Subject: Wrist unit for our 150 kg foundry robots

We rent six-axis robots to foundries and forges. The wrists suffer most: they are knocked by castings, sprayed, and driven by crews who change every few months. We want a new two-axis wrist, bend and turn, to fit our existing forearm. We need 1,200 a year, for new arms and as exchange units.

It handles 150 kg, with the load's centre up to 300 mm in front of the tool face. The bend joint must carry 740 N m and the turn joint 380 N m. Bend is ±120° at 120°/s, turn ±360° at 190°/s. If control fails at full speed, the bend joint must stop without metal striking metal.

With both axes at zero, stay within 580 mm from forearm to tool face, 350 mm wide and 420 mm high. Mass is 110 kg at most, without oil.

Tools bolt on to ISO 9409-1-160-11-M12. Our forearm has a 146 mm pilot that enters 8 mm, eight M12 screws on a 168 mm circle and a hole for a 10 mm pin at the top of that circle, midway between two screws. It brings cables only: two M23 power plugs and two M17 signal plugs, with 400 V three-phase and 24 V. Our controller reads one resolver on each motor.

On the arm the wrist must reach IP67. None of its own cables may show outside, because hot flash cuts them. Our fitters must be able to change the cables without opening a joint or draining oil, and to find zero on both axes by eye after a motor change.

The works cost should stay below 7,500 euros, drives included. How and where things are made is up to you.

**Design reasoning**

## What 150 kg in front of the flange asks

The load weighs 150 × 9.81 = 1,472 N. For 740 N m at the bend axis its centre may lie 503 mm out. With 300 mm in front of the tool face, that leaves 203 mm from bend axis to tool face. I take 200 mm, which gives 736 N m.

At 120°/s the load alone carries ½ × 150 × 0.5² × 2.09² = 82 J into a stop. The two axes cross, so neither adds an offset to the other.

## Where two motors fit

| Choice | Option | At the brief's limits | Result |
|---|---|---|---|
| Bend motor | on the bend axis, under its reducer | 84 + 72 + 210 = 366 mm below centre and 139 above: 505 mm, limit 420 | loses |
| | lying along the forearm, with bevel gears | 200 + 156 + 210 = 566 mm before gears, walls and sockets; limit 580 | loses |
| | upright in the fork's root, with spur gears | 375 mm high, 524 mm long | chosen |
| Turn motor | wholly in front of the bend axis | tool face at 156 + 122 = 278 mm, so 850 N m | loses |
| | across the bend axis, inside the tilting housing | tool face at 200 mm | chosen |
| Bend joint | one arm | the reducer's centre holds its input gear, so cables must go round outside | loses |
| | fork with two arms | the second arm holds a hollow pivot for the cables | chosen |
| Link to the bend motor | toothed belt | the brake is in the motor, so a broken belt drops the load | loses |
| | gears in the reducer's oil | no tensioning | chosen |

## Bend joint: 740 N m

The motor gives 7 N m lasting. The gears have 40, 43 and 88 teeth, a ratio of 2.2, and the cycloidal reducer has 81, so 178.2 in all. At 75 % efficiency that is 935 N m. 120°/s needs 3,564 rpm, where about 790 N m remains. The 8 N m brake holds 8 × 178.2 = 1,425 N m before friction helps.

The idler bridges 214 mm between motor and bend axis. Two gears alone would need a wheel 298 mm across its tips, and the gear room is 294 mm across at its widest.

The teeth are module 2 in tempered 42CrMo4. Nominal flank pressure is 475 × √(175 N / (17.5 × 80) × 1.93) ≈ 235 MPa lasting, and about 395 MPa at the 20 N m peak. Misalignment raises this to an estimated 580 MPa; the flanks bear about 700. Hardening and tooth grinding are therefore left out, which serves the cost aim. The 0.1 mm of backlash in each mesh shrinks to about 0.015 mm at a load 500 mm out, because the reducer follows the gears.

At its peak the motor can put 20 × 178.2 × 0.75 = 2,670 N m into the tilt housing. Six M12 screws hold roughly 6 × 50 kN × 0.1 × 44.5 mm = 1,340 N m by friction on an oily face. Three heavy 12 mm spring pins on a 44 mm radius therefore share the torque.

The reducer's bearing pair locates the joint. The support bearing in the other arm floats axially. The two are about 255 mm apart, so 740 N m across the fork loads the support bearing with about 2.9 kN; it is rated at 13 kN.

## Turn joint: 380 N m

A 4.6 N m motor of the same 100 mm frame drives a reducer of ratio 121: 4.6 × 121 × 0.75 = 417 N m. That holds up to 3,000 rpm, or 149°/s. 190°/s needs 3,830 rpm, where about 340 N m remains. The brake holds 968 N m.

The reducer's own bearings carry the tool: 1,472 N × 0.365 m ≈ 540 N m of tilting moment with the load on the turn axis. The worst place that 740 and 380 N m allow, 432 mm in front of the bend axis and 258 mm off the turn axis, gives about 580. Twelve M8 screws hold the flange with 12 × 21.9 kN × 0.1 × 59 mm = 1,550 N m; the motor's peak is 1,180.

## Running onto the stops

Two rubber blocks stand at the back of the fork's throat and meet the tilt housing at ±121°. From there to 126° the contact, about 115 mm from the axis, moves 10 mm. Throat and shoulders are hollowed for that stroke. Each block is bonded to a steel plate, so its screws clamp metal and not rubber.

## Iron or aluminium, and the other pieces

Aluminium castings would save about 25 kg, but the mass limit doesn't need it. A 160 mm seat in aluminium also grows about 0.1 mm more than the steel reducer when it warms by 60 K. Ductile iron keeps the seats tight and takes knocks.

| Pieces | Material | Process | What it asks of the shape |
|---|---|---|---|
| Fork, tilt housing | ductile iron | sand cast, milled, seats ground | 9 mm general fork wall, rims thicker toward their roots to feed the screw bosses |
| Wrist cover, gear lid | aluminium A356 | gravity die cast | draft; lid rim 24 mm wide, to feed past the screw notches |
| Tool flange, hollow pivot | 42CrMo4, nickel-plated | turned, drilled, ground | pilots reached from the ends |
| Gears | 42CrMo4, tempered | turned, ground in the bore, hobbed | teeth open at both ends |
| Idler shaft | 42CrMo4 | turned, ground | seat and pilot in one holding |
| Spacer, calibration caps | free-cutting steel | turned | one chucking |
| Cable sleeve | acetal | turned | flared mouth |
| Plates, brackets, clamp, shim | stainless 304 | laser cut, some bent | one thickness each |
| Motor covers, gland cover | aluminium 5052 | laser cut, some tapped | flat |
| Dampers, clamp inserts | nitrile rubber | moulded | a pocket keeps the damper's thick wing even |
| Gaskets | nitrile rubber | die cut | one sheet thickness |

At 1,200 a year patterns and permanent moulds pay, while the sheet-metal pieces need no dies of their own.

Motors, reducers, bearings, seals, connectors and screws are bought.

## Cables that never show

Four sockets stand on a plate 17 mm behind the arm face. The plate and its screws stay clear of the forearm's pilot, and the sockets reach into its hollow middle. Power and signal sockets differ in size, and the two axes in key angle.

The bend motor's pair rises behind that motor into its connection box. The turn motor's pair runs under the long cover, through a clamp, round a slack loop and down the hollow pivot. The loop winds like a clock spring, no tighter than R 48; in motion the 10 mm cable allows 45. Past its ties it no longer flexes and bends to R 30, which its supplier must confirm. Nothing passes the turn axis, so that joint needs no hard stop.

The motor plugs are small enough for the 29 mm sleeve in the pivot. The bracket and the bend motor's cover are slit, so finished cables go in sideways.

## Keeping oil in and spray out

Lip seals close both sides of the bend joint. The pivot's seal turns its sprung lip to the spray and runs on a nickel-plated track. Lid and cover close metal to metal over gaskets squeezed 20 %. Screw holes next to oil are blind.

## Finding zero by eye

A resolver repeats every motor turn, which is 2.0° of bend and 3.0° of turn. The fitter must therefore set each axis within 1.0° and 1.5°. At the marks this is about 2.5 mm and 2.3 mm. The turn joint's ticks lie 12.5 mm apart in depth, so they must be read square on: an eye 10° to one side shifts them by 12.5 × tan 10° = 2.2 mm. At zero the flange's pin hole stands at the top, in line with the scale plate; 12° above level, it would let the ticks meet only at 78° of turn.

## Building and servicing it

1. The turn reducer, motor and flange go into the tilt housing.
2. Seals and dampers go into the fork, and the tilt unit slides between its arms.
3. The bend reducer enters from below, the pivot with its bearing from above.
4. The bend motor goes in with its pinion, then wheel, idler and lid.
5. Cables, oil and wrist cover come last.

The bend motor lifts out upward once the cover is off, its own cables are unplugged and the turn motor's cables, which cross above it, are moved aside. Its brake leaves with it, so the tool must first come off and the tilt housing be propped. For the turn motor's plugs the joint stands at 90°.

## Check against the brief

| Target | Verdict |
|---|---|
| 150 kg, centre 300 mm out | 736 N m from a load centred on the turn axis and an estimated 25 from the wrist's own front end, 761 in all against the drive's 790, a margin judged in the next row; the reducer supplier must confirm 580 N m of tilting moment at the turn joint |
| Bend 740 N m at 120°/s | met for single swings: 740 + 25 = 765 N m, against about 790 at full speed; lasting work isn't shown, as 3 % is thin for a motor closed in under a cover, so the duty cycle's mean torque and the motor's heat must be worked out before release |
| Turn 380 N m at 190°/s | met: over a turn gravity averages 380 / √2 = 269 N m rms, within the 340 N m lasting at 190°/s, and its 380 N m peak is far below the motor's 1,180; a constant 380 N m lasts only up to 149°/s |
| ±120°, ±360° | met: the dampers touch at ±121°, and the turn joint has no stop |
| Stop without metal contact | missed at full speed: the input wheel alone adds ½ × 0.010 kg m² × (170/s)² = 145 J to the load's 82 J, and with idler, pinion and rotor it is some 340 J, while the rubber takes an estimated 100 J by 126°, where little over 1 mm of clearance is left; at half speed it is about 85 J, to be tested, and a motor that keeps pushing adds more. The dampers need a longer stroke, worked out for the 340 J, what a longer fork's gears add, the motor's push and the shock on the reducer, then tested at full speed before any wrist goes to a foundry; the fork may grow by up to 580 − 524 = 56 mm for it, which costs mass and a longer gear train |
| 580 × 350 × 420 mm | met: 524 × 310 × 375 |
| 110 kg | met by estimate, 96 kg without oil |
| Tool and forearm faces, plugs, resolvers | met but for one depth: the bore for the forearm's 8 mm pilot is just 8 mm deep and must go to 8.5, so that the faces close; the pilot must also be open to about 100 mm for the plugs |
| IP67 | to be tested on the arm; the arm face has no seal of its own, so the buyer must say whether the forearm brings one; if not, an O-ring must go round the pilot |
| Knocks by castings | iron takes them; the aluminium lid, 6 mm thick with oil behind it, and the 5 mm cover need an impact test |
| No cable outside | met; the flange is closed, so gripper lines must run outside |
| Cable change without opening joints or oil | met, but the wrist must come off the forearm to free the socket plate |
| Zero by eye | met: both axes' marks meet at zero; turn's must be read from within 5° to one side, where 1.1 mm of shift and 0.55 mm of play in the marked plates' screw holes stay within the 2.3 mm allowed |
| 1,200 a year | the processes are chosen for it |
| 7,500 euros | not costed, and open until motors, reducers and castings are quoted; unhardened hobbed gears, iron castings, one motor frame size and laser-cut sheet serve it |

The cable loop's life and the fork's deflection are also still to be tested.

The model that follows still has the short dampers and the 8 mm deep pilot bore.

design.py (build123d, millimetres) builds the pieces and their assembly, and ends with product, the parts list, where each made piece names the folder of its shop programs. Its other words: bodies: what moves as one, the first standing still; joins: how the copies of a body hold; joints: a tree, each at 0 in the pose drawn; stops: copies that meet at the end of a range; couples: gears, screws, belts and cables; cables: drawn only; order: each copy with the way it comes from, and how far; show: about six seconds of the product at work; stands: false if it is held, hung or bolted down; mounted: what a wall, door or bench holds; part_of: the larger machine; in_place: wound, tied or threaded where it sits; yearly: how many are made in a year; spec: the ratings, loads, sizes and flows of such a product; drives: what moves each axis; tools: tool points with their payload; tolerances: datums, sizes and fits that matter, by piece. Part 1 of 3:

FILE: design.py
"""Two-axis wrist (axes 5 and 6) of a 150 kg industrial robot, foundry version, lying on its gear side.

The castings are drawn about the wrist centre: axis 5 is z, axis 6 is x, the tool points to -x and the arm face to +x.
Angles about axis 6 count from -y toward +z.
"""

import math
from collections import namedtuple
from functools import cache

from build123d import *


def polar(r, angle, x=0, y=0):
    return x + r * math.cos(math.radians(angle)), y + r * math.sin(math.radians(angle))


def circle_of(r, count, start=0):
    return [polar(r, start + 360 * k / count) for k in range(count)]


def both(half):
    """Points on the +y side, then their mirror images on the way back."""
    return [*half, *((p[0], -p[1], *p[2:]) for p in reversed(half))]


# Axes
bend_range, turn_range = 120, 360
stop_angle, stroke_end = 121, 126  # axis 5 meets a damper at the first, and no metal before the second
tool_face = -200

# Tapped holes: size, pitch, depth of thread, depth drilled
Tap = namedtuple("Tap", "d pitch thread drill")
tap_m4, tap_m6, tap_m8 = Tap(4, 0.7, 8, 10), Tap(6, 1, 13, 16), Tap(8, 1.25, 14.5, 17.5)
tap_carrier, tap_tool, tap_arm = Tap(12, 1.75, 18, 21), Tap(12, 1.75, 18, 22), Tap(12, 1.75, 20, 24)
tap_pivot, tap_damper = Tap(6, 1, 17.5, 20.5), Tap(6, 1, 12, 15)
tap_idler, tap_motor, tap_cap = Tap(8, 1.25, 28.5, 31.5), Tap(8, 1.25, 15.5, 17.5), Tap(10, 1.5, 15, 19)
tap_oil_5, tap_oil_6, tap_pin_plug = Tap(10, 1, 9.5, 15), Tap(12, 1.5, 13.5, 27), Tap(8, 1, 10, 12)
free = {4: 4.5, 6: 6.6, 8: 9, 12: 13.5}  # clearance holes
drill_point, lead_in, pilot_play = 140, 1, 0.03
edge_chamfer, edge_break = 0.5, 0.3  # on cut edges that a hand meets; those of the tilt housing are broken and not drawn

# Fork housing
lid_seam, cheek_top, arm_under, cover_seam = -134, -94, 105, 139
fork_rows = [(lid_seam, 95, 302, 62), (0, 97, 302, 72), (cover_seam, 115, 300, 80)]  # z, half width, back, corner radius
nose_x, nose_shift, nose_step, back_r = 8, 55, 90, 500  # the nose is three arcs, the back a flat one
cheek_r, cheek_blend, cheek_edge = 155, 45, 9
cheek_bevel_x, cheek_bevel = -136, 22
throat_x, throat_wall, throat_foot, throat_head = 156, 6, 10, 6
# The shoulders are hollowed for the tool flange and the calibration boss at the end of the stroke
throat_rows = [(cheek_top, 96, 48, 170, 20), (0, 97, 47, 195, 30), (84, 107, 52, 183, 14), (arm_under, 111, 52, 164, 14)]  # z, half width, half of the throat, shoulder, its radius
pad_x, pad_half, pad_low, pad_high, pad_hollow = 155, 66, -72, 38, 90  # seat of the dampers, hollowed round the reducer of axis 6
arm_face, neck_r, neck_land, neck_root, neck_blend = 324, 102, 10, (240, 81), 8
scallop_r, scallop_circle, scallop_angle, scallop_end = 22, 117, 38, 310
nose_boss_x, nose_boss_z, nose_boss_r, nose_boss_long = -146, 108, 11, 28
nose_mark_wide, nose_mark_deep = 1, 0.5  # zero mark of axis 5, over the scale plate's upper tick
oil_x, oil_z, oil_seat_y, oil_spot, oil_spot_deep = 212, -26, 93, 16, 3.6  # one plug a side
oil_way_y, oil_way_d, oil_rib_r = 78, 10, 12
wall, rim, boss_r, rim_boss_r, rib, roof_fillet = 9, 10, 9, 11, 6, 7
cheek_wall, trough_wall, haunch_top = 19, 25, 130  # both rims thicken toward their roots, and so feed the bosses on them as the iron freezes
damper_rib, sill_high, feed_rib = 18, 9, 28  # ways for the melt to the dampers' seat, the deck's corners and the reducer's ring
trough_floor, gear_roof, deck_x, deck_top, deck_under = 113, -102, 150, -116, -131
room_front, room_half, room_radii = throat_x + throat_wall, 44, (16, 33, 4000)
room_rows = [(deck_top, 95, 302, 64, deck_x + wall, 190), (-100, 95, 302, 65, room_front, 191), (0, 97, 302, 72, room_front, 211), (trough_floor + 4, 110, 296, 77, room_front, 199)]  # motor room: outline before its wall, front, shoulder
neck_room = [(245, 74), (286, 84), (292, 78), (292, 52)]  # x, radius
arm_pilot, arm_pilot_deep, arm_circle, arm_screws, arm_pin, arm_pin_deep = 146, 8, 168, 8, 10, 12
arm_pin_hole = arm_pin - 0.02  # 0.01 to 0.035 tight on an m6 pin
bracket_step, bracket_deep, bracket_boss_r = 134, 17, 6.5  # the sockets lie behind the arm face, and their screws under the pilot's floor
reducer_seat, reducer_boss_r, reducer_pilot_floor = -118, 103, -107
main_seal, main_seal_lip = (120, 140, 10), 124  # bore, outside, width
bearing_top, bearing_floor, bearing_boss_r, pivot_lip = 132, 120, 65, 81  # the outer ring floats between them
pivot_bearing, pivot_seal, pivot_seal_floor = (80, 100, 10), (75, 95, 10), 108
seal_lead, seal_lead_long = 2.75, 5  # the cone that opens a seal's lip, ISO 6194-1
support_pitch, support_ball, support_balls = 90, 5, 33
motor_seat, motor_pad, motor_pad_r = -114.5, 104, 25
motor_boss_r, motor_boss_end = 8.5, -136.5  # they keep the motor's screw holes shut against the oil
idler_boss_r, idler_pilot, idler_pilot_deep = 17, 16, 11
clamp_at, clamp_span = (145, 69), 50
gasket, gasket_wide, groove_deep, groove_wide = 2, 2.4, 1.6, 4  # the rims close metal to metal and squeeze the gasket 20 %
groove_inset, groove_round, groove_blend = 4, 7, 5  # the groove passes inside each screw

# Wrist cover
cover_foot, cover_wall, cover_side, cover_draft, cover_edge, cover_seat = cover_seam, 5, 8, 3, 9, 146
crown_x, crown_z, crown_across, crown_along = 150, 191, 320, 1600  # its top is a piece of a torus
field_r, field_deep = 78, 1.2
cover_edge_distance = 9

# Gear lid
lid_face, lid_back, lid_seat, lid_bottom, lid_wall = lid_seam, -146, -141, -184, 6
lid_edge_distance, lid_notch_r = 8, 7
lid_rim = 24  # wide enough that the melt feeds past each screw's notch
pan_top, pan_bottom, pan_floor = (77, 285, 46, 134, 60), (54, 267, 48, 99, 60), (51, 263, 45, 97, 60)  # half width, back, corner, radius, blend
centre_z = -lid_bottom

# Tilt housing
collar_face, collar_back, collar_r = -115, -93, 88
waist_r, ear_r, ear_low, ear_high = 79, 73, -89, 98
hub_low, hub_low_r, hub_high, hub_high_r = -91, 64, 101, 42
bore_r, bore_end, bore_low, bore_high = 71, -75, -56, 68
window = [(52, 66), (22, 56), (-5, 37), (-25, 0), (-16, -30), (4, -48), (35, -56)]  # x, z
hood_r, hood_face, hood_top, hood_half = 88.6, -144, 95, 43  # it reaches over the reducer's flange
cal_face, cal_at, cal_r, cal_low, cal_side, cal_corner = -164, (76, 71), 11, 48, 58, 3  # calibration boss
cal_plug_at, cal_spot, cal_spot_deep = (-126, -74), 16, 1.5
oil_6_x, oil_6_angle, oil_6_seat, oil_6_spot, oil_6_spot_deep, oil_6_way_r, oil_6_way_d = -86, 36, 92, 19, 2, 66, 6
oil_6_pad = [(-102, -14, 4), (-83, -15, 9), (-66, 3, 7), (-93, 27, 5), (-102, 14, 8)]  # x, round the housing, corner radius
gear_room_floor, motor_6_seat, motor_6_spot = -101, -78, 135
pivot_pilot, carrier_5_face = 70, -84
carrier_pin, carrier_pin_wall, carrier_pin_deep, carrier_pins = 12, 2.5, 15, circle_of(44, 3)
o_ring_cord, o_ring_deep, o_ring_wide, o_ring_from = 2, 1.5, 2.7, 2.3  # squeezed 25 %

# Tool flange, ISO 9409-1-160-11-M12
flange_d, flange_rim, flange_hub, flange_long = 200, 10, 176, 32
tool_pilot, tool_pilot_deep, tool_circle, tool_pin, tool_pin_deep = 100, 8, 160, 12, 15
flange_turn = 90  # where its pin hole stands: at the top, so that the ticks of axis 6 meet at zero
flange_recess, flange_bore, flange_bore_deep, flange_o_ring = 4, 14, 9, 60
flange_pin, flange_pin_deep, flange_pin_slot, flange_pin_r, flange_pin_angle = 8, 9, 10, 46, 60  # the pin only clocks
flange_pin_at = polar(flange_pin_r, flange_pin_angle)
zero_z, zero_wide, zero_thick, zero_from, zero_to, zero_corner, zero_tick = -23, 14, 1.5, -38, 24, 4, 12
zero_screws = [(10.5, Tap(8, 1.25, 11, 14)), (-10.5, Tap(6, 1, 11, 14))]  # angle from the pin hole
tick_wide, tick_deep = 0.4, 0.3

# Scale plate of both axes, calibration caps, dampers
scale_z, scale_span, scale_half, scale_high, scale_tongue, scale_drop, scale_reach, scale_thick = 89, 70, 41, 10, 18, 13.5, 22.5, 1.5
cap_d, cap_long, cap_neck, cap_neck_long = 18, 12, 13, 3
cap_shank, cap_relief = 9, 2.5  # it is out of its hole 2 mm short of the tool flange's rim
damper_near, damper_far, damper_low, damper_heel, damper_high, damper_tip = 56, 24, -92, -78, 46, 49
damper_wing, damper_knee, damper_toe = 80, -66, 45
damper_brow, damper_groove = (86, 12), [(91, 6), (91, -10), (80, -36)]  # off axis 6 at the stop, z
damper_screws, damper_plate, damper_lobe_r, damper_boss_r, damper_boss_high, damper_hole = [(59, 28), (59, -62)], 2, 7, 8.5, 22, 11.5
damper_x = pad_x - damper_plate  # the rubber is bonded to a steel plate, which the screws clamp

# Spur gears of axis 5
# A tooth grinder would finish hardened teeth. These are finish-hobbed to grade 7 in steel tempered to 30 HRC, and not quenched after; their flanks bear 700 MPa
module, backlash, wheel_teeth, idler_teeth, pinion_teeth = 2, 0.05, 88, 43, 40
idler_x = module * (wheel_teeth + idler_teeth) / 2
motor_x = idler_x + module * (idler_teeth + pinion_teeth) / 2
gears_z, gear_wide, wheel_z, wheel_wide, wheel_long = -175, 18, -174, 16, 17.5
wheel_hub, wheel_step, wheel_hole, wheel_holes = 34, 3, 25, circle_of(56, 10, 18)
splines, wheel_bore, spline_d, spline_wide = 6, 16, 20, 4  # ISO 14, 6 x 16 x 20: 42 MPa at the motor's peak
wheel_nut = (15, 25, 21, 5)  # DIN 981 KM 2: thread, outside, face, height
pinion_hub, pinion_long, pinion_recess, pinion_recess_deep = 38, 53, 32, 14
end_plate, hub_fillet = 4, 1.5
idler_z, idler_bearing, idler_rib, idler_rib_bore = -174.5, (20, 32, 7), 2, 29  # two bearings 6804 of clearance C3 lie under the teeth, one on each side of a rib
idler_seat = idler_bearing[1] - 0.02  # N6: the outer rings turn under the load and sit tight
idler_foot, idler_collar, idler_collar_long, idler_play, idler_recess, idler_recess_deep = 30, 23, 2.5, 0.2, 14, 8.4  # the screw's head lies in the shaft's end
spacer_bore = 20.1  # the spacer lies between the inner rings, as wide as the rib
clip_groove, clip_groove_wide, clip_thick, clip_edge = 19, 1.3, 1.2, 1.5  # DIN 471, 20 x 1.2
key_wide, key_sunk, key_proud = 6, 3.5, 2.8  # DIN 6885

# Hollow pivot and what lies under the cover
pivot_long, pivot_step, pivot_collar, pivot_bore, pivot_spigot, pivot_screws = 30.2, 20, 85, 38, 7, circle_of(28, 6)
keeper_thick = 3
keeper_top = hub_high + pivot_long + keeper_thick
retainer_d, retainer_bore, retainer_thick, retainer_screws = 128, 94, 3, circle_of(57, 4, 45)
sleeve_bore, sleeve_collar, sleeve_lip, sleeve_play, sleeve_ring_z = 29, 44, 3, 0.2, 84  # the keeper holds its collar down on the motor's inlet ring
carrier_angle, carrier_thick, carrier_neck, carrier_foot = 210, 1.5, 14, (18, 36, 21)  # the cable carrier turns with the pivot; foot: from, to, half width
carrier_riser, carrier_jog, carrier_r, carrier_half, carrier_wing, carrier_ear = 42, 6, 54, 17, 10, 2
tie_y, tie_wide, tie_thick, tie_head = 11.5, 4.8, 1.3, (5.6, 7.9, 8)
# The loop of the axis 6 cables winds and unwinds like a clock spring: 825 mm free, bent no tighter than R 48 over the whole range.
loop_z, loop_rows = 144.5, [(90, 87, -4), (135, 86, 0), (180, 87, 2), (225, 90, 5), (270, 97, 5), (315, 101, 0), (450, 73, -4), (495, 72, -2)]  # angle, radius, outward lean
clamp_wide, clamp_thick, clamp_room, clamp_high, clamp_long = 2 * boss_r, 2, 25, 13, 66
insert_high, insert_lip, insert_draft, power_lane, signal_lane = 7, 4, 2, 4.5, -6  # the clamp squeezes two inserts by 1 mm
lanes_z = bearing_top + clamp_high - insert_high
bracket_d, bracket_thick, bracket_screws, bracket_slit = bracket_step - 2, 2, circle_of(59, 4, 65), 1  # a slit, so much wider than its cable, leads to each socket's hole
power_d, signal_d = 10, 7
power_6_at, power_5_at, signal_5_at, signal_6_at = circle_of(34, 4, 20)  # y, z in the arm face
power_socket, signal_socket = (20, 23, 30), (16, 17, 24)  # thread in the bracket, barrel, flange
socket_back, socket_front, socket_codes = 8, 14, {5: 80, 6: 120}  # the angle between a socket's two keys tells the axes apart

# Servo motors, 100 mm frame
motor_side, motor_corner, motor_notch, motor_flange, motor_spigot, motor_spigot_long = 100, 132, 32, 10, 95, 7
motor_screws, motor_shaft, motor_shoulder, shim = circle_of(57.5, 4, 45), 22, 8, 0.5
stator_d, rotor_d, stack_front = 90, 54, 32
Motor = namedtuple("Motor", "stack shaft key box cover_screw")
motor_5, motor_6 = Motor(72, 46, 25, 30, (44.5, 24)), Motor(48, 28, 14, 0, (27, 42))  # two cover screws of axis 6 flank its duct
power_plug, resolver_plug, plug_long, plug_deep = (18, 10), (13, 8), 14, 9  # under each motor's cover
duct_half, duct_top, duct_floor, duct_roof = 22, 65, 47.5, 60  # it leads from under the pivot to the rear of the axis 6 motor
inlet_cord, inlet_squeezed, inlet_floor, plug_room = 4, 3.2, 63, (29, 42)
motor_6_seam = 12  # from its rear end
motor_cover_thick = 4
gland_x, gland_ys, gland_d, gland_cover, gland_screw_y = -6, (-14, 14), 16, (34, 84, 5), 35
gland_slit, gland_tongue = 12, 20  # the cables enter the motor's cover sideways, and the gland cover shuts the slit

# Cycloidal reducers: depths count from the carrier's face
Reducer = namedtuple("Reducer", "hub nose flange_d flange_from flange_to spigot length holes front pins_r pin_d crank_r sun_r post_r")
reducer_5 = Reducer(110, 160, 200, 34, 47, 160, 72, circle_of(91, 16, 11.25), 24, 68, 6, 36, 12, 44.5)
reducer_6 = Reducer(132, 148, 176, 39, 57, 140, 69, circle_of(81, 18), 16, 60, 5, 32, 8, 39)
ring_pins, eccentric, disc_thick, disc_play, planet_r, post_spread = 40, 1.2, 9, 0.3, 24, 12.5
crank_journal, crank_cam, crank_bearing, main_bearing_wide, lip_grip = 14, 20, 26, 11, 1.4
carrier_6_face, carrier_screw_seat, carrier_6_seal = tool_face + flange_long - flange_recess, 60, (132, 143, 7)
carrier_screws = [polar(reducer_5.post_r, post + side * post_spread) for post in (60, 180, 300) for side in (-1, 1)]
flange_screws = [polar(59, post + step) for post in (60, 180, 300) for step in (-22.5, -7.5, 7.5, 22.5)]


# Outlines and features that several pieces share


def along_6(x):
    """The plane across axis 6 at x, facing the tool."""
    return Plane((x, 0, 0), x_dir=(0, -1, 0), z_dir=(-1, 0, 0))


def facing(origin, way, x_dir=(1, 0, 0)):
    return Plane(origin, x_dir=x_dir, z_dir=way)


def flat(points, plane=Plane.XY):
    return plane * Face(Wire.make_polygon(points))


def outline(half, z=0, inset=0):
    """A symmetric outline from the arcs (x, y, radius, from, to) of its +y half, joined by lines; a hollow arc has a negative radius."""
    arcs = [*half, *((x, -y, r, -b, -a) for x, y, r, a, b in reversed(half[1:-1]))]
    edges = [Edge.make_three_point_arc(*((*polar(r - inset, t, x, y), z) for t in (a, (a + b) / 2, b))) for x, y, r, a, b in arcs]
    lines = [Edge.make_line(p @ 1, q @ 0) for p, q in zip(edges, edges[1:] + edges[:1]) if (p @ 1 - q @ 0).length > 1e-4]
    return Face(Wire(edges + lines))


def rounded(corners, z=0):
    """A polygon whose corners (x, y, radius) are rounded."""
    arcs = []
    for a, b, c in zip(corners[-1:] + corners, corners, corners[1:] + corners[:1]):
        at, r = Vector(*b[:2], z), b[2]
        u, v = (Vector(p[0] - b[0], p[1] - b[1]).normalized() for p in (a, c))
        half = math.radians(u.get_angle(v)) / 2
        arcs.append(Edge.make_three_point_arc(at + u * (r / math.tan(half)), at + (u + v).normalized() * (r / math.sin(half) - r), at + v * (r / math.tan(half))))
    return Face(Wire([e for p, q in zip(arcs, arcs[1:] + arcs[:1]) for e in (p, Edge.make_line(p @ 1, q @ 0))]))


def back_arcs(width, back, corner):
    turn = math.degrees(math.asin((width - corner) / (back_r - corner)))
    return [(back - back_r, 0, back_r, -turn, turn), (*polar(back_r - corner, turn, back - back_r), corner, turn, 90)]


def arm_arcs(width, back, corner):
    turn, r = 180 - math.degrees(math.asin(nose_shift / nose_step)), width + nose_shift
    return [*back_arcs(width, back, corner), (nose_x, -nose_shift, r, 90, turn), (polar(nose_step, turn, nose_x)[0], 0, r - nose_step, turn, 360 - turn)]


def cheek_arcs(width, back, corner, r=cheek_r, blend=cheek_blend):
    turn = math.degrees(math.asin((width + blend) / (r + blend)))
    return [*back_arcs(width, back, corner), (*polar(r + blend, turn), -blend, 90, turn), (0, 0, r, turn, 360 - turn)]


def room_arcs(width, back, corner, front, shoulder):
    """The front is all but flat, and runs out to the shoulder along a tangent."""
    small, large, flat_r = room_radii
    hub = front - wall + flat_r
    turn = 180 - math.degrees(math.asin(room_half / (flat_r - small)))
    x, y = polar(flat_r - small, turn, hub)
    reach = Vector(shoulder - x, width - large - y)
    slant = math.degrees(math.atan2(reach.Y, reach.X) + math.acos((small - large) / reach.length))
    return [*back_arcs(width, back, corner), (shoulder, width - large, large, 90, slant), (x, y, small, slant, turn), (hub, 0, flat_r, turn, 360 - turn)]


def on_rim(arc, angle, inset):
    """A screw's place inside an arc of an outline, and the way out from there."""
    return (*polar(arc[2] - inset, angle, *arc[:2]), angle)


def mirrored(spots):
    return [*spots, *((x, -y, -angle, *rest) for x, y, angle, *rest in spots)]


cover_rim, lid_outline = arm_arcs(*fork_rows[-1][1:]), cheek_arcs(*fork_rows[0][1:])
cover_y, lid_y = fork_rows[-1][1] - cover_edge_distance, fork_rows[0][1] - lid_edge_distance
cover_screws = mirrored([(*on_rim(cover_rim[2], 121, cover_edge_distance), 7.5), (96, cover_y, 90, 13), (212, cover_y, 90, 7.5)])  # x, y, way out, recess radius
lid_screws = mirrored([*(on_rim(lid_outline[3], a, lid_edge_distance) for a in (54, 90, 126, 162)), (170, lid_y, 90), *(on_rim(lid_outline[1], a, lid_edge_distance) for a in (70, 22))])
clamp_screws = [(clamp_at[0], clamp_at[1] + side * clamp_span / 2) for side in (-1, 1)]
arm_holes, arm_pin_at = circle_of(arm_circle / 2, arm_screws, 180 / arm_screws), polar(arm_circle / 2, 90)
tool_holes, motor_5_screws = circle_of(tool_circle / 2, 12)[1:], [(motor_x + x, y) for x, y in motor_screws]
rear_plane = Plane.YZ.offset(arm_face)
oil_planes = [facing((oil_x, side * oil_seat_y, oil_z), (0, side, 0)) for side in (-1, 1)]
oil_6_way = (0, *polar(1, 180 - oil_6_angle))
oil_6_plane = facing((oil_6_x, *polar(oil_6_seat, 180 - oil_6_angle)), oil_6_way)
cal_top = cal_at[1] + cal_r
low, high = (Align.CENTER, Align.CENTER, Align.MIN), (Align.CENTER, Align.CENTER, Align.MAX)


def xy(spots):
    return [p[:2] for p in spots]


def turned(profile):
    """A body of revolution about z from its half section (radius, z)."""
    return Solid.revolve(flat(profile, Plane.XZ), 360, Axis.Z)


def ring(bore, outside, z0, z1):
    return turned([(bore / 2, z0), (outside / 2, z0), (outside / 2, z1), (bore / 2, z1)])


def point_depth(d):
    return d / 2 / math.tan(math.radians(drill_point / 2))


def core_d(tap):
    return round(tap.d - tap.pitch + 0.01, 1) if tap.d < 12 or tap.pitch < 1.75 else 10.2


def drilled(d, deep, above=0.5):
    return turned([(0, above), (d / 2, above), (d / 2, -deep), (0, -deep - point_depth(d))])


def tapped(tap, above=0.5):
    core = core_d(tap) / 2
    return turned([(0, above), (tap.d / 2, above), (tap.d / 2, -tap.thread), (core, -tap.thread), (core, -tap.drill), (0, -tap.drill - point_depth(2 * core))])


def seat(d, deep, above=0.5):
    """A flat-bottomed bore with a lead-in chamfer."""
    return turned([(0, above), (d / 2 + lead_in, above), (d / 2 + lead_in, 0), (d / 2, -lead_in), (d / 2, -deep), (0, -deep)])


def countersink(d, size=edge_chamfer):
    """The chamfer at a hole's mouth."""
    return turned([(0, size), (d / 2 + 2 * size, size), (d / 2 - size, -2 * size), (0, -2 * size)])


def notch(r, draft, tall):
    """A screw's recess that opens toward +x and widens upward."""
    with BuildPart() as part:
        with BuildSketch():
            with Locations((20, 0)):
                SlotCenterToCenter(40, 2 * r)
        extrude(amount=tall, taper=-draft)
        fillet(part.faces().sort_by(Axis.Z)[0].edges(), 1.5)
    return part.part


def at_rim(spot, z):
    return Location((*spot[:2], z), spot[2])


def groove_line(arcs, screws):
    """The middle of a gasket's groove, round a rim and inside its screws."""
    with BuildSketch() as sketch:
        add(outline(arcs, inset=groove_inset + groove_blend))
        with Locations(*xy(screws)):
            Circle(groove_round + groove_blend, mode=Mode.SUBTRACT)
        offset(amount=groove_blend)
    return sketch.face()


def band(face, inner, outer):
    """The strip between two offsets of a face's outline."""
    return Face(face.outer_wire().offset_2d(outer), [face.outer_wire().offset_2d(inner)])


def at_bend(angle):
    """The place of axis 6, from the wrist centre toward the tool, when axis 5 is bent so far."""
    return Rot(0, 0, angle) * Location(along_6(0))


# Fork housing


def fork_gap():
    """The room between the arms, with the rounded shoulders of the throat."""
    with BuildPart() as gap:
        loft([rounded(both([(throat_x, half, 14), (x, w - 2, r), (x + 45, w + 12, 15), (x + 50, 200, 15), (-220, 200, 15)]), z) for z, w, half, x, r in throat_rows], ruled=True)
        fillet(gap.faces().sort_by(Axis.Z)[0].edges(), throat_foot)
        fillet(gap.faces().sort_by(Axis.Z)[-1].edges(), throat_head)
    return gap.part


def fork_cheek():
    width, back, corner = fork_rows[0][1:]
    with BuildPart() as cheek:
        extrude(outline(cheek_arcs(width - 0.5, back - 8, corner), lid_seam), cheek_top - lid_seam, dir=(0, 0, 1))
        fillet(cheek.faces().sort_by(Axis.Z)[-1].edges(), cheek_edge)
        split(bisect_by=Plane((cheek_bevel_x, 0, cheek_top), z_dir=(polar(1, 90 + cheek_bevel)[0], 0, polar(1, 90 + cheek_bevel)[1])), keep=Keep.BOTTOM)
    return cheek.part


def damper_pad():
    with BuildPart() as pad:
        extrude(Plane.YZ.offset(pad_x) * rounded(both([(pad_low, pad_half, 6), (pad_high, pad_half, 6)])).rotate(Axis.Z, 90), 20, dir=(1, 0, 0))
        with Locations(at_bend(stroke_end), at_bend(-stroke_end)):
            Cylinder(pad_hollow, -tool_face, align=low, mode=Mode.SUBTRACT)
    return pad.part


@cache
def fork_skin():
    with BuildPart() as skin:
        loft([outline(arm_arcs(*row[1:]), row[0]) for row in fork_rows], ruled=True)
        # The neck flares to the arm face, blended into the back, with a scallop at each quarter.
        revolve(flat([(neck_root[0], 0), (arm_face, 0), (arm_face, neck_r), (arm_face - neck_land, neck_r), neck_root]), Axis.X)
        fillet(skin.faces().filter_by(GeomType.CONE).sort_by(Axis.X)[-1].edges().filter_by(GeomType.BSPLINE), neck_blend)
        with Locations(Plane.YZ.offset(scallop_end)), Locations(*(polar(scallop_circle, a) for a in (scallop_angle, 180 - scallop_angle, 180 + scallop_angle, -scallop_angle))):
            Cylinder(scallop_r, 27, align=high, mode=Mode.SUBTRACT)
        add(fork_gap(), mode=Mode.SUBTRACT)
        add([fork_cheek(), damper_pad()])
        with Locations(along_6(nose_boss_x) * Pos(0, nose_boss_z)):
            add(turned([(0, 0), (nose_boss_r - lead_in, 0), (nose_boss_r, -lead_in), (nose_boss_r, 10 - nose_boss_long), (2, -nose_boss_long), (0, -nose_boss_long)]))
    return skin.part


def fork_top_room(stock=0):
    """Cable trough, motor room and neck; stock stands on the faces that are machined."""
    with BuildPart() as trough:
        width, back, corner = fork_rows[-1][1:]
        floor = outline(arm_arcs(width, back + trough_wall - rim, corner), trough_floor, trough_wall)  # the back stays thin for the cables
        loft([floor, outline(cover_rim, haunch_top, rim), outline(cover_rim, cover_seam + 8, rim)], ruled=True)
        fillet(trough.faces().sort_by(Axis.Z)[0].edges(), 4)
    with BuildPart() as room:
        loft([outline(room_arcs(*row[1:]), row[0], wall) for row in room_rows], ruled=True)
        fillet(room.faces().sort_by(Axis.Z)[0].edges(), 4)
        add(trough.part)
        revolve(flat([(neck_room[0][0], 0), *neck_room, (arm_face + 8, neck_room[-1][1]), (arm_face + 8, 0)]), Axis.X)
        with Locations((0, 0, trough_floor)):
            add(boss(bearing_boss_r, bearing_top + stock - trough_floor), mode=Mode.SUBTRACT)
        with Locations(*((*p, trough_floor) for p in xy(cover_screws))):
            add(boss(rim_boss_r, cover_seam + 9 - trough_floor, flare=0), mode=Mode.SUBTRACT)
        with BuildSketch(Plane.XY.offset(trough_floor - 1)), Locations(clamp_at):
            SlotCenterToCenter(clamp_span, 2 * boss_r, rotation=90)
        extrude(amount=bearing_top + stock - trough_floor + 1, mode=Mode.SUBTRACT)
        with BuildSketch(Plane.XY.offset(deck_top - 1)), Locations((motor_x, 0)):
            RectangleRounded(motor_pad, motor_pad, motor_pad_r)
        extrude(amount=motor_seat + stock - deck_top + 1, mode=Mode.SUBTRACT)
        with BuildSketch(Plane.XY.offset(deck_top - 1)), Locations(*both([(oil_x, oil_way_y + 4)])):
            SlotCenterToCenter(8, 2 * oil_rib_r, rotation=90)
        extrude(amount=oil_z + oil_rib_r + 2 - deck_top, mode=Mode.SUBTRACT)
        with Locations(*((*p, deck_top - 1) for p in xy(lid_screws) if p[0] > deck_x)):
            Cylinder(boss_r, 8, align=low, mode=Mode.SUBTRACT)
        # A rib in each front corner takes the damper's screws, and a sill joins its foot to the oil rib.
        (screw_y, screw_z), rib_end = damper_screws[0], pad_x + tap_damper.drill + 8
        with BuildSketch(Plane.XY.offset(deck_top - 1)), Locations(*both([((deck_x + rib_end) / 2, screw_y - damper_lobe_r + damper_rib / 2)])):
            RectangleRounded(rib_end - deck_x, damper_rib, 4)
        extrude(amount=screw_z + damper_rib / 2 - deck_top + 1, mode=Mode.SUBTRACT)
        with BuildSketch(Plane.XY.offset(deck_top - 1)), Locations(*both([((throat_x + oil_x) / 2, oil_way_y + oil_rib_r / 2)])):
            Rectangle(oil_x - throat_x, 2 * oil_rib_r)
        extrude(amount=sill_high + 1, mode=Mode.SUBTRACT)
        with Locations(rear_plane.offset(-bracket_deep)), Locations(*bracket_screws):
            Cylinder(bracket_boss_r, tap_m6.drill + 4, align=high, mode=Mode.SUBTRACT)
        with Locations(along_6(nose_boss_x) * Pos(0, nose_boss_z)):
            Cylinder(nose_boss_r, nose_boss_long, align=high, mode=Mode.SUBTRACT)
    return room.part


def boss(r, tall, flare=3):
    return turned([(0, -1), (r + flare, -1), (r + flare, 0), (r, flare + 1), (r, tall), (0, tall)] if flare else [(0, -1), (r, -1), (r, tall), (0, tall)])


def fork_gear_room(stock=0):
    """The oil room in the cheek, with the reducer's ring, its ribs and the idler's boss standing in it."""
    with BuildPart() as room:
        loft([outline(lid_outline, z, inset) for z, inset in ((lid_seam - 8, lid_edge_distance), (deck_under + 1, lid_edge_distance), (gear_roof, cheek_wall))], ruled=True)
        fillet(room.faces().sort_by(Axis.Z)[-1].edges(), roof_fillet)
        extrude(flat([(deck_x - 12, gear_roof + 1), (deck_x - 2, deck_under), (arm_face, deck_under), (arm_face, gear_roof + 1)], Plane.XZ), cheek_r, both=True, mode=Mode.SUBTRACT)
        with Locations(facing((0, 0, gear_roof), (0, 0, -1))):
            add(boss(reducer_boss_r, gear_roof - reducer_seat + stock), mode=Mode.SUBTRACT)
            with Locations((idler_x, 0)):
                add(boss(idler_boss_r, gear_roof - lid_seam + stock), mode=Mode.SUBTRACT)
            with Locations(*xy(lid_screws)):
                add(boss(rim_boss_r, gear_roof - lid_seam + 9, flare=0), mode=Mode.SUBTRACT)
            with Locations(*(Location((0, 0), p[2]) * Pos((reducer_boss_r + cheek_r) / 2 - 5, 0, -1) for p in lid_screws if p[0] < reducer_boss_r)):
                Box(cheek_r - reducer_boss_r, rib, gear_roof - reducer_seat - 1, align=low, mode=Mode.SUBTRACT)
        with Locations((0, (reducer_boss_r + cheek_r) / 2 - 5, gear_roof + 1)):
            Box(feed_rib, cheek_r - reducer_boss_r, gear_roof - reducer_seat, align=high, mode=Mode.SUBTRACT)
        add(motor_bosses(), mode=Mode.SUBTRACT)
    return room.part


def motor_bosses():
    return over(facing((0, 0, deck_under), (0, 0, -1)), motor_5_screws, boss(motor_boss_r, deck_under - motor_boss_end, flare=0))


def make_fork_housing():
    with BuildPart() as fork:
        add(fork_skin())
        add([fork_top_room(), fork_gear_room()], mode=Mode.SUBTRACT)
        add(motor_bosses())
        # Gear side: reducer, seal, idler, motor, lid and the two oil ways.
        with Locations(facing((0, 0, reducer_seat), (0, 0, -1))):
            add(seat(reducer_5.nose, reducer_pilot_floor - reducer_seat), mode=Mode.SUBTRACT)
            with Locations(*reducer_5.holes):
                add(tapped(tap_m8), mode=Mode.SUBTRACT)
        with Locations(facing((0, 0, reducer_pilot_floor), (0, 0, -1))):
            add(seat(main_seal[1], main_seal[2]), mode=Mode.SUBTRACT)
            Cylinder(main_seal_lip / 2, 20, align=high, mode=Mode.SUBTRACT)
        with Locations(facing((0, 0, lid_seam), (0, 0, -1))):
            with Locations(*xy(lid_screws)):
                add(tapped(tap_m6), mode=Mode.SUBTRACT)
            with Locations((idler_x, 0)):
                add([seat(idler_pilot, idler_pilot_deep), tapped(tap_idler)], mode=Mode.SUBTRACT)
            with Locations(*both([(oil_x, oil_way_y)])):
                add(drilled(oil_way_d, oil_z + 3 - lid_seam), mode=Mode.SUBTRACT)
        with Locations((motor_x, 0, motor_seat + 0.5)):
            Cylinder(motor_spigot / 2, 18, align=high, mode=Mode.SUBTRACT)
        with Locations((motor_x, 0, motor_seat)):
            add(seat(motor_spigot, 2), mode=Mode.SUBTRACT)
            with Locations(*motor_screws):
                add(tapped(tap_motor), mode=Mode.SUBTRACT)
        extrude(Pos(0, 0, lid_seam) * band(groove_line(lid_outline, lid_screws), -groove_wide / 2, groove_wide / 2), groove_deep, dir=(0, 0, 1), mode=Mode.SUBTRACT)
        # Cover side: support bearing, its seal, retainer, clamp and cover.
        with Locations((0, 0, bearing_top)):
            add(seat(pivot_bearing[1], bearing_top - bearing_floor), mode=Mode.SUBTRACT)
            Cylinder(pivot_lip / 2, bearing_top - arm_under + 1, align=high, mode=Mode.SUBTRACT)
            with Locations(*retainer_screws, *clamp_screws):
                add(tapped(tap_m6), mode=Mode.SUBTRACT)
        with Locations((0, 0, bearing_floor)):
            add(seat(pivot_seal[1], bearing_floor - pivot_seal_floor), mode=Mode.SUBTRACT)
        with Locations(*((*p, cover_seam) for p in xy(cover_screws))):
            add(tapped(tap_m6), mode=Mode.SUBTRACT)
        extrude(Pos(0, 0, cover_seam) * band(groove_line(cover_rim, cover_screws), -groove_wide / 2, groove_wide / 2), groove_deep, dir=(0, 0, -1), mode=Mode.SUBTRACT)
        # Arm face: pilot, eight screws, a pin and the step of the connectors' bracket.
        chamfer(fork.faces().sort_by(Axis.X)[-1].outer_wire().edges(), edge_chamfer)
        with Locations(rear_plane):
            add(seat(arm_pilot, arm_pilot_deep), mode=Mode.SUBTRACT)
            Cylinder(bracket_step / 2, bracket_deep, align=high, mode=Mode.SUBTRACT)
            with Locations((0, 0, -arm_pilot_deep)):
                add(countersink(bracket_step), mode=Mode.SUBTRACT)
            with Locations(*arm_holes):
                add([tapped(tap_arm), countersink(tap_arm.d)], mode=Mode.SUBTRACT)
            with Locations(arm_pin_at):
                add([drilled(arm_pin_hole, arm_pin_deep + 1), countersink(arm_pin_hole)], mode=Mode.SUBTRACT)
            with Locations(*((*p, -bracket_deep) for p in bracket_screws)):
                add(tapped(tap_m6), mode=Mode.SUBTRACT)
        # Dampers, calibration cap, zero mark and oil plugs.
        with Locations(along_6(pad_x)), Locations(*((side * y, z) for y, z in damper_screws for side in (-1, 1))):
            add(tapped(tap_damper), mode=Mode.SUBTRACT)
        with Locations(along_6(nose_boss_x) * Pos(0, nose_boss_z)):
            add(tapped(tap_cap), mode=Mode.SUBTRACT)
            Box(nose_mark_wide, nose_boss_r + 1, 2 * nose_mark_deep, align=(Align.CENTER, Align.MAX, Align.CENTER), mode=Mode.SUBTRACT)
        with Locations(*oil_planes):
            Cylinder(oil_spot / 2, 10, align=low, mode=Mode.SUBTRACT)
            add(tapped(tap_oil_5), mode=Mode.SUBTRACT)
            with Locations((0, 0, oil_spot_deep)):
                add(countersink(oil_spot), mode=Mode.SUBTRACT)
    return fork.part


# Wrist cover, gear lid and their gaskets


def crown(drop=0):
    """All that lies under the cover's top, or under a face that much lower."""
    hub = Axis((crown_x, 0, crown_z - crown_along), (0, 1, 0))
    arc = Edge.make_three_point_arc(*((crown_x, *polar(crown_across - drop, a, 0, crown_z - crown_across)) for a in (62, 90, 118)))
    feet = [Vector(crown_x, (arc @ end).Y, cover_seam - 60) for end in (1, 0)]
    section = Face(Wire([arc, *Wire.make_polygon([arc @ 1, *feet, arc @ 0], close=False).edges()]))
    return Solid.revolve(section.rotate(hub, -13), 21, hub)


def cover_dome(inset, drop, edge, foot):
    with BuildPart() as dome:
        extrude(outline(cover_rim, foot, inset - (cover_foot - foot) * math.tan(math.radians(cover_draft))), 70, taper=cover_draft)
        add(crown(drop), mode=Mode.INTERSECT)
        fillet(dome.faces().sort_by(Axis.Z)[-1].edges(), edge)
    return dome.part


def cover_skin(foot=cover_foot):
    with BuildPart() as field:
        with Locations((0, 0, cover_seat)):
            Cone(field_r - 12, field_r + 6, 54, align=low)
        add(crown(field_deep), mode=Mode.SUBTRACT)
    with BuildPart() as skin:
        add(cover_dome(0, 0, cover_edge, foot))
        for spot in cover_screws:
            add(notch(spot[3], 6, 50).moved(at_rim(spot, cover_seat)), mode=Mode.SUBTRACT)
        add(field.part, mode=Mode.SUBTRACT)
    return skin.part


def cover_room(foot=cover_foot):
    with BuildPart() as room:
        add(cover_dome(cover_side, cover_wall, cover_edge - cover_wall, foot - 1))
        add([notch(spot[3] + cover_wall - 1.5, 6, 60).moved(at_rim(spot, cover_seam - 5)) for spot in cover_screws], mode=Mode.SUBTRACT)
    return room.part


def make_wrist_cover():
    with BuildPart() as cover:
        add(cover_skin())
        add(cover_room(), mode=Mode.SUBTRACT)
        with Locations(*((*p, cover_seat) for p in xy(cover_screws))):
            Hole(free[6] / 2, cover_seat - cover_seam)
    return cover.part


def lid_skin(face=lid_face):
    with BuildPart() as pan:
        loft([outline(cheek_arcs(*pan_top), lid_back), outline(cheek_arcs(*pan_bottom), lid_bottom)], ruled=True)
        fillet(pan.faces().sort_by(Axis.Z)[0].edges(), 8)
    with BuildPart() as skin:
        loft([outline(lid_outline, face, (lid_face - face) / 20), outline(lid_outline, lid_back, (lid_face - lid_back) / 20)], ruled=True)
        fillet(skin.faces().sort_by(Axis.Z)[0].edges(), 2)
        add(pan.part)
        fillet(skin.faces().filter_by(Plane.XY).filter_by_position(Axis.Z, lid_back - 0.1, lid_back + 0.1)[0].inner_wires()[0].edges(), 3)
        add([notch(lid_notch_r, 4, 6).moved(at_rim(spot, lid_seat) * Rot(180, 0, 0)) for spot in lid_screws], mode=Mode.SUBTRACT)
    return skin.part


def lid_room(face=lid_face):
    with BuildPart() as room:
        loft([outline(lid_outline, face + 1, lid_rim - 0.2 - (face - lid_face) / 10), outline(lid_outline, lid_face - 1, lid_rim), outline(cheek_arcs(*pan_floor), lid_bottom + lid_wall)], ruled=True)
        fillet(room.faces().sort_by(Axis.Z)[0].edges(), 3)
    return room.part


def make_gear_lid():
    with BuildPart() as lid:
        add(lid_skin())
        add(lid_room(), mode=Mode.SUBTRACT)
        with Locations(*((*p, lid_seam) for p in xy(lid_screws))):
            Hole(free[6] / 2, lid_seam - lid_seat + 1)
    return lid.part


def make_gasket(line):
    with BuildPart() as sheet:
        extrude(band(line, -gasket_wide / 2, gasket_wide / 2), gasket, dir=(0, 0, 1))
    return sheet.part


def make_cover_gasket():
    return make_gasket(groove_line(cover_rim, cover_screws))


def make_lid_gasket():
    return make_gasket(groove_line(lid_outline, lid_screws))


# Tilt housing


def tilt_section(x, half, below, above, full):
    """The outline across axis 6 at x; full is 2 for an ellipse, more for a squarer one."""
    points = []
    for s, c in circle_of(1, 32, 180):
        reach = (abs(c) ** full + abs(s) ** full) ** (-1 / full)
        points.append(Vector(x, half * reach * c, (above if s > 0 else -below) * reach * s))
    return Face(Wire([Edge.make_spline(points, periodic=True, parameters=list(range(33)))]))


def tilt_rows():
    """From the round waist behind the collar to the two ears, which close as a barrel about axis 5."""
    rows = []
    for t in (k / 8 for k in range(8)):
        ease = t * t * (3 - 2 * t)
        rows.append(((collar_back - 10) * (1 - t), waist_r + (ear_r - waist_r) * t * t, -waist_r + (ear_low + waist_r) * ease, waist_r + (ear_high - waist_r) * ease, 2 + 3 * t * t))
    return rows + [(*polar(ear_r, 90 - a), ear_low, ear_high, 5 + a / 60) for a in range(0, 85, 12)]


def tilt_hood(stock=0):
    """The pad of the scale plate and the calibration boss, which reach over the reducer's flange."""
    y, z = cal_at
    with BuildPart() as hood:
        extrude(along_6(hood_face - stock) * rounded([(-hood_half, 60, 2), (hood_half, 60, 2), (hood_half, hood_top, 4), (-hood_half, hood_top, 4)]), collar_back - 8 - hood_face + stock, dir=(1, 0, 0))
        extrude(along_6(hood_face - stock) * flat([(hood_half - 5, 55), (y - 8, 55), (y - 8, cal_top), (hood_half - 5, cal_top)]), collar_back - 8 - hood_face + stock, dir=(1, 0, 0))
        extrude(along_6(cal_face - stock) * rounded([(cal_side, cal_low, 1), (y + cal_r - 2, cal_low, 3), (y + cal_r, cal_top, 7), (cal_side, cal_top, cal_corner)]), collar_back - 10 - cal_face + stock, dir=(1, 0, 0))
        with Locations(along_6(collar_face - stock)):
            Cylinder(hood_r - stock, 80, align=low, mode=Mode.SUBTRACT)
    return hood.part


def oil_6_boss():
    pad = [(x - oil_6_x, across, r) for x, across, r in oil_6_pad]
    with BuildPart() as part:
        loft([oil_6_plane * rounded(pad, oil_6_spot_deep), oil_6_plane * rounded([(x * 1.9 + 11, across * 2, 2 * r) for x, across, r in pad], -26)], ruled=True)
    return part.part


def tilt_skin(stock=0):
    with BuildPart() as skin:
        loft([tilt_section(*row) for row in tilt_rows()])
        revolve(flat([(collar_face - stock, 0), (collar_face - stock, collar_r), (collar_back, collar_r), (collar_back + 5, waist_r + 3), (collar_back + 16, waist_r - 4), (collar_back + 16, 0)]), Axis.X)
        add(turned([(0, hub_low), (hub_low_r, hub_low), (hub_low_r + 2, hub_low + 24), (0, hub_low + 24)]))
        add(turned([(0, hub_high), (hub_high_r, hub_high), (hub_high_r + 8, hub_high - 12), (0, hub_high - 12)]))
        add([tilt_hood(stock), oil_6_boss()])
    return skin.part


def tilt_room():
    """The motor's room and the windows on both sides of it."""
    with BuildPart() as room:
        with Locations(along_6(bore_end)):
            Cylinder(bore_r, 170, align=high)
        with Locations((0, 0, bore_low - 1)):
            Box(300, 300, bore_high - bore_low + 1, align=low, mode=Mode.INTERSECT)
        with Locations(along_6(bore_end)):
            add(turned([(0, 0), (bore_r - 1, 0), (bore_r - 1, -8), (50, -30), (0, -30)]))
        with BuildSketch(Plane.XZ):
            with BuildLine():
                curve = Spline(*window, tangents=[(-1, -0.15), (1, 0)])
                Polyline(curve @ 1, (90, bore_low), (90, bore_high - 1), curve @ 0)
            make_face()
        extrude(amount=100, both=True)
    return room.part


def make_tilt_housing():
    with BuildPart() as tilt:
        add(tilt_skin())
        add(tilt_room(), mode=Mode.SUBTRACT)
        # Front: the reducer's pilot with its O-ring, the motor's bore and seat.
        with Locations(along_6(collar_face)):
            Cylinder(reducer_6.spigot / 2, gear_room_floor - collar_face, align=high, mode=Mode.SUBTRACT)
            Cylinder(reducer_6.spigot / 2 + o_ring_wide, o_ring_deep, align=high, mode=Mode.SUBTRACT)
            with Locations(*reducer_6.holes):
                add(tapped(tap_m8), mode=Mode.SUBTRACT)
        with Locations(along_6(gear_room_floor)):
            Cylinder(motor_spigot / 2, bore_end - gear_room_floor + 1, align=high, mode=Mode.SUBTRACT)
            with Locations(polar(oil_6_way_r, oil_6_angle)):
                add(drilled(oil_6_way_d, oil_6_x - gear_room_floor), mode=Mode.SUBTRACT)
        with Locations(Plane.YZ.offset(motor_6_seat)):
            Cylinder(motor_6_spot / 2, bore_end - motor_6_seat + 1, align=low, mode=Mode.SUBTRACT)
            add(seat(motor_spigot, 2), mode=Mode.SUBTRACT)
            with Locations(*motor_screws):
                add(tapped(tap_motor), mode=Mode.SUBTRACT)
        with Locations(along_6(hood_face)), Locations(*((side * scale_span / 2, scale_z) for side in (-1, 1))):
            add(tapped(tap_m4), mode=Mode.SUBTRACT)
        with Locations(along_6(cal_face) * Pos(*cal_at)):
            add(tapped(tap_cap), mode=Mode.SUBTRACT)
        # Lower ear: the carrier of axis 5. Upper ear: the hollow pivot.
        with Locations(facing((0, 0, hub_low), (0, 0, -1))):
            add(seat(reducer_5.hub, carrier_5_face - hub_low), mode=Mode.SUBTRACT)
            with Locations(*((*p, hub_low - carrier_5_face) for p in carrier_screws)):
                add(tapped(tap_carrier), mode=Mode.SUBTRACT)
            with Locations(*((*p, hub_low - carrier_5_face) for p in carrier_pins)):
                add(drilled(carrier_pin, carrier_pin_deep + 1.5), mode=Mode.SUBTRACT)
        with Locations((0, 0, hub_high)):
            add(seat(pivot_pilot, pivot_spigot), mode=Mode.SUBTRACT)
        with Locations((0, 0, hub_high - pivot_spigot)):
            add(seat(pivot_bore, hub_high - pivot_spigot - bore_high + 3), mode=Mode.SUBTRACT)
            with Locations(*pivot_screws):
                add(tapped(tap_pivot), mode=Mode.SUBTRACT)
        with Locations((*cal_plug_at, cal_top - cal_spot_deep)):
            Cylinder(cal_spot / 2, 2 * cal_spot_deep, align=low, mode=Mode.SUBTRACT)
            add(tapped(tap_pin_plug), mode=Mode.SUBTRACT)
        with Locations(oil_6_plane):
            Cylinder(oil_6_spot / 2, 2 * oil_6_spot_deep, align=low, mode=Mode.SUBTRACT)
            add(tapped(tap_oil_6), mode=Mode.SUBTRACT)
    return tilt.part


# Turned pieces: half sections as (radius, z)

flange_floor = flange_recess - flange_long
flange_outside = [(flange_d / 2 - 1, 0), (flange_d / 2, -1), (flange_d / 2, 1 - flange_rim), (flange_d / 2 - 1, -flange_rim), (flange_hub / 2, -flange_rim),
                  (flange_hub / 2, 1.5 - flange_long), (flange_hub / 2 - 1.5, -flange_long)]
flange_back = [(reducer_6.hub / 2 + 0.5, -flange_long), (reducer_6.hub / 2, 0.5 - flange_long), (reducer_6.hub / 2, flange_floor), (0, flange_floor)]
flange_front = [(tool_pilot / 2 + 0.5, 0), (tool_pilot / 2, -0.5), (tool_pilot / 2, -tool_pilot_deep), (0, -tool_pilot_deep)]
pivot_seat = pivot_bearing[0] + 0.015  # m5
pivot_neck, pivot_track, pivot_recess = pivot_pilot - pilot_play, pivot_seal[0] - pilot_play, sleeve_lip + sleeve_play
pivot_outside = [(pivot_neck / 2 - 0.7, -pivot_spigot), (pivot_neck / 2, 1.2 - pivot_spigot), (pivot_neck / 2, 0.5), (pivot_track / 2, 0.5 + seal_lead_long),
                 (pivot_track / 2, pivot_step - 2.5), (pivot_collar / 2, pivot_step - 2.5), (pivot_collar / 2, pivot_step),
                 (pivot_seat / 2, pivot_step), (pivot_seat / 2, pivot_long - 1), (pivot_seat / 2 - 0.5, pivot_long)]
pivot_inside = [(sleeve_collar / 2 + sleeve_play, pivot_long), (sleeve_collar / 2 + sleeve_play, pivot_long - pivot_recess), (pivot_bore / 2 + 0.5, pivot_long - pivot_recess),
                (pivot_bore / 2, pivot_long - pivot_recess - 0.5), (pivot_bore / 2, -pivot_spigot)]
sleeve_z = hub_high + pivot_long - sleeve_lip
sleeve_r, sleeve_end = (pivot_bore - sleeve_play) / 2, inlet_floor + inlet_squeezed - sleeve_z
sleeve_groove = [sleeve_ring_z - sleeve_z + side * o_ring_wide / 2 for side in (-1, 1)]
sleeve_outside = [(sleeve_r - 0.5, sleeve_end), (sleeve_r, sleeve_end + 2), (sleeve_r, 0), (sleeve_collar / 2, 0), (sleeve_collar / 2, sleeve_lip)]
sleeve_inside = [(sleeve_bore / 2 + 2, sleeve_lip), (sleeve_bore / 2 + 0.5, sleeve_lip - 2), (sleeve_bore / 2, sleeve_lip - 6), (sleeve_bore / 2, sleeve_end)]
rib_low, rib_high = (gear_wide - idler_rib) / 2, (gear_wide + idler_rib) / 2
idler_bearing_zs = rib_low - idler_bearing[2], rib_high
shaft_collar = idler_z + rib_high + idler_bearing[2] - lid_seam
shaft_groove = idler_z + idler_bearing_zs[0] - idler_play - clip_thick - lid_seam
shaft_end, shaft_top = shaft_groove - clip_edge, idler_pilot_deep - 1
shaft_floor = shaft_end + idler_recess_deep
shaft_inside = [(idler_recess / 2, shaft_end), (idler_recess / 2, shaft_floor), (free[8] / 2, shaft_floor), (free[8] / 2, shaft_top)]
shaft_outside = [(idler_bearing[0] / 2 - edge_chamfer, shaft_end), (idler_bearing[0] / 2, shaft_end + edge_chamfer), (idler_bearing[0] / 2, shaft_collar), (idler_collar / 2, shaft_collar),
                 (idler_collar / 2, shaft_collar + idler_collar_long), (idler_foot / 2, shaft_collar + idler_collar_long), (idler_foot / 2, 0),
                 ((idler_pilot - pilot_play) / 2, 0), ((idler_pilot - pilot_play) / 2, shaft_top - 0.7), (idler_pilot / 2 - 0.7, shaft_top)]
cap_outside = [(tap_cap.d / 2 - 1, -cap_shank), (tap_cap.d / 2, 1 - cap_shank), (tap_cap.d / 2, -cap_relief), (3.9, -cap_relief), (3.9, 0), (cap_neck / 2, 0), (cap_neck / 2, cap_neck_long), (cap_d / 2, cap_neck_long),
               (cap_d / 2, cap_neck_long + cap_long - 1.5), (cap_d / 2 - 1.5, cap_neck_long + cap_long)]
wheel_inside = [(wheel_hub / 2, 0), (wheel_hub / 2, wheel_step), (wheel_bore / 2, wheel_step), (wheel_bore / 2, wheel_long - 0.5), (wheel_bore / 2 + 0.5, wheel_long)]
pinion_inside = [(pinion_recess / 2, 0), (pinion_recess / 2, pinion_recess_deep), (motor_shaft / 2, pinion_recess_deep), (motor_shaft / 2, pinion_long - 0.5), (motor_shaft / 2 + 0.5, pinion_long)]
idler_half = [(idler_seat / 2 + edge_chamfer, 0), (idler_seat / 2, lead_in), (idler_seat / 2, rib_low), (idler_rib_bore / 2, rib_low)]
idler_inside = [*idler_half, *((r, gear_wide - z) for r, z in reversed(idler_half))]


def zero_plane(angle, r):
    return facing((*polar(r, angle), zero_z), (*polar(1, angle), 0), (0, 0, 1))


def make_tool_flange():
    with BuildPart() as flange:
        revolve(flat([*flange_outside, *flange_back, *reversed(flange_front)], Plane.XZ), Axis.Z)
        add(ring(flange_o_ring, flange_o_ring + 2 * o_ring_wide, flange_floor - 1, flange_floor + o_ring_deep), mode=Mode.SUBTRACT)
        with Locations(*tool_holes):
            add([tapped(tap_tool), countersink(tap_tool.d)], mode=Mode.SUBTRACT)
        with Locations((tool_circle / 2, 0)):
            add([drilled(tool_pin, tool_pin_deep), countersink(tool_pin)], mode=Mode.SUBTRACT)
        with Locations(*flange_screws):
            CounterBoreHole(free[8] / 2, flange_bore / 2, flange_bore_deep, -flange_floor)
            add(countersink(flange_bore, edge_break), mode=Mode.SUBTRACT)
        with BuildSketch(Plane.XY.offset(flange_floor)), Locations(flange_pin_at):
            SlotOverall(flange_pin_slot, flange_pin + pilot_play, rotation=flange_pin_angle)
        extrude(amount=flange_pin_deep, mode=Mode.SUBTRACT)
        add([tapped(tap).moved(Location(zero_plane(angle, flange_hub / 2))) for angle, tap in zero_screws], mode=Mode.SUBTRACT)
    return flange.part

def make_hollow_pivot():
    with BuildPart() as pivot:
        revolve(flat([*pivot_outside, *pivot_inside], Plane.XZ), Axis.Z)
        add(ring(pivot_pilot - 2 * o_ring_deep, pivot_pilot + 1, -o_ring_from - o_ring_wide, -o_ring_from), mode=Mode.SUBTRACT)
        with Locations(*pivot_screws):
            Hole(free[6] / 2)
    return pivot.part


def make_cable_sleeve():
    with BuildPart() as sleeve:
        revolve(flat([*sleeve_outside, *sleeve_inside], Plane.XZ), Axis.Z)
        add(ring(pivot_bore - 2 * o_ring_deep, pivot_bore, *sleeve_groove), mode=Mode.SUBTRACT)
    return sleeve.part


def make_idler_shaft():
    with BuildPart() as shaft:
        revolve(flat([*shaft_outside, *reversed(shaft_inside)], Plane.XZ), Axis.Z)
        add(ring(clip_groove, idler_collar, shaft_groove, shaft_groove + clip_groove_wide), mode=Mode.SUBTRACT)
    return shaft.part


def make_idler_spacer():
    with BuildPart() as spacer:
        Cylinder(idler_collar / 2, idler_rib, align=low)
        Hole(spacer_bore / 2)
    return spacer.part


def make_calibration_cap():
    with BuildPart() as cap:
        revolve(flat([(0, -cap_shank), *cap_outside, (0, cap_neck_long + cap_long)], Plane.XZ), Axis.Z)
    return cap.part


# Spur gears


def tip_d(teeth):
    return module * (teeth + 2)


def gear_outline(teeth):
    """Involute teeth of 20 degrees, the first on +x."""
    pitch_r = module * teeth / 2
    base_r, root_r, tip_r = pitch_r * math.cos(math.radians(20)), pitch_r - 1.25 * module, pitch_r + module

    def involute(r):
        angle = math.acos(min(base_r / r, 1))
        return math.tan(angle) - angle

    def half_tooth(r):
        return math.degrees((math.pi * module / 2 - backlash) / (2 * pitch_r) + involute(pitch_r) - involute(r))

    flank = [(r, half_tooth(r)) for r in (root_r + (tip_r - root_r) * k / 5 for k in range(6))]
    edges = []
    for a in (360 * k / teeth for k in range(teeth)):
        edges += [Edge.make_spline([Vector(polar(r, a - h)) for r, h in flank]),
                  Edge.make_three_point_arc(*(polar(tip_r, a + side * flank[-1][1]) for side in (-1, 0, 1))),
                  Edge.make_spline([Vector(polar(r, a + h)) for r, h in reversed(flank)]),
                  Edge.make_three_point_arc(*(polar(root_r, a + turn) for turn in (flank[0][1], 180 / teeth, 360 / teeth - flank[0][1])))]
    return Face(Wire(edges))


def hub_keyway(bore, z0, z1):
    return Solid.make_box(bore / 2 + key_proud, key_wide, z1 - z0, Plane((0, -key_wide / 2, z0)))


def spline_outline(play=0):
    with BuildSketch() as sketch:
        with PolarLocations(spline_d / 4, splines):
            Rectangle(spline_d / 2 + 1, spline_wide - play)
        Circle(spline_d / 2 - 5 * play, mode=Mode.INTERSECT)
        Circle((wheel_bore - play) / 2)
    return sketch.face()


def bored(inside):
    return turned([(0, inside[0][1]), *inside, (0, inside[-1][1])])


def gear_hub(d, z0, z1):
    """A gear's hub, with a fillet where it stands on the rim's face at z0."""
    with BuildPart() as part:
        Cylinder(d / 2, z1, align=low)
        Cylinder(d / 2 + 2 * hub_fillet, z0, align=low)
        fillet(part.edges().filter_by(GeomType.CIRCLE).filter_by_position(Axis.Z, z0, z0).sort_by(SortBy.RADIUS)[0], hub_fillet)
    return part.part


def make_input_wheel():
    with BuildPart() as wheel:
        extrude(gear_outline(wheel_teeth), wheel_wide)
        Cylinder(wheel_hub / 2, wheel_long, align=low)
        add(bored(wheel_inside), mode=Mode.SUBTRACT)
        extrude(spline_outline(), wheel_long, dir=(0, 0, 1), mode=Mode.SUBTRACT)
        with Locations(*wheel_holes):
            Hole(wheel_hole / 2)
    return wheel.part


def make_idler_gear():
    with BuildPart() as idler:
        extrude(gear_outline(idler_teeth), gear_wide)
        add(bored(idler_inside), mode=Mode.SUBTRACT)
    return idler.part


def make_motor_pinion():
    with BuildPart() as pinion:
        extrude(gear_outline(pinion_teeth), gear_wide)
        add(gear_hub(pinion_hub, gear_wide, pinion_long))
        add([bored(pinion_inside), hub_keyway(motor_shaft, 0, pinion_long)], mode=Mode.SUBTRACT)
    return pinion.part
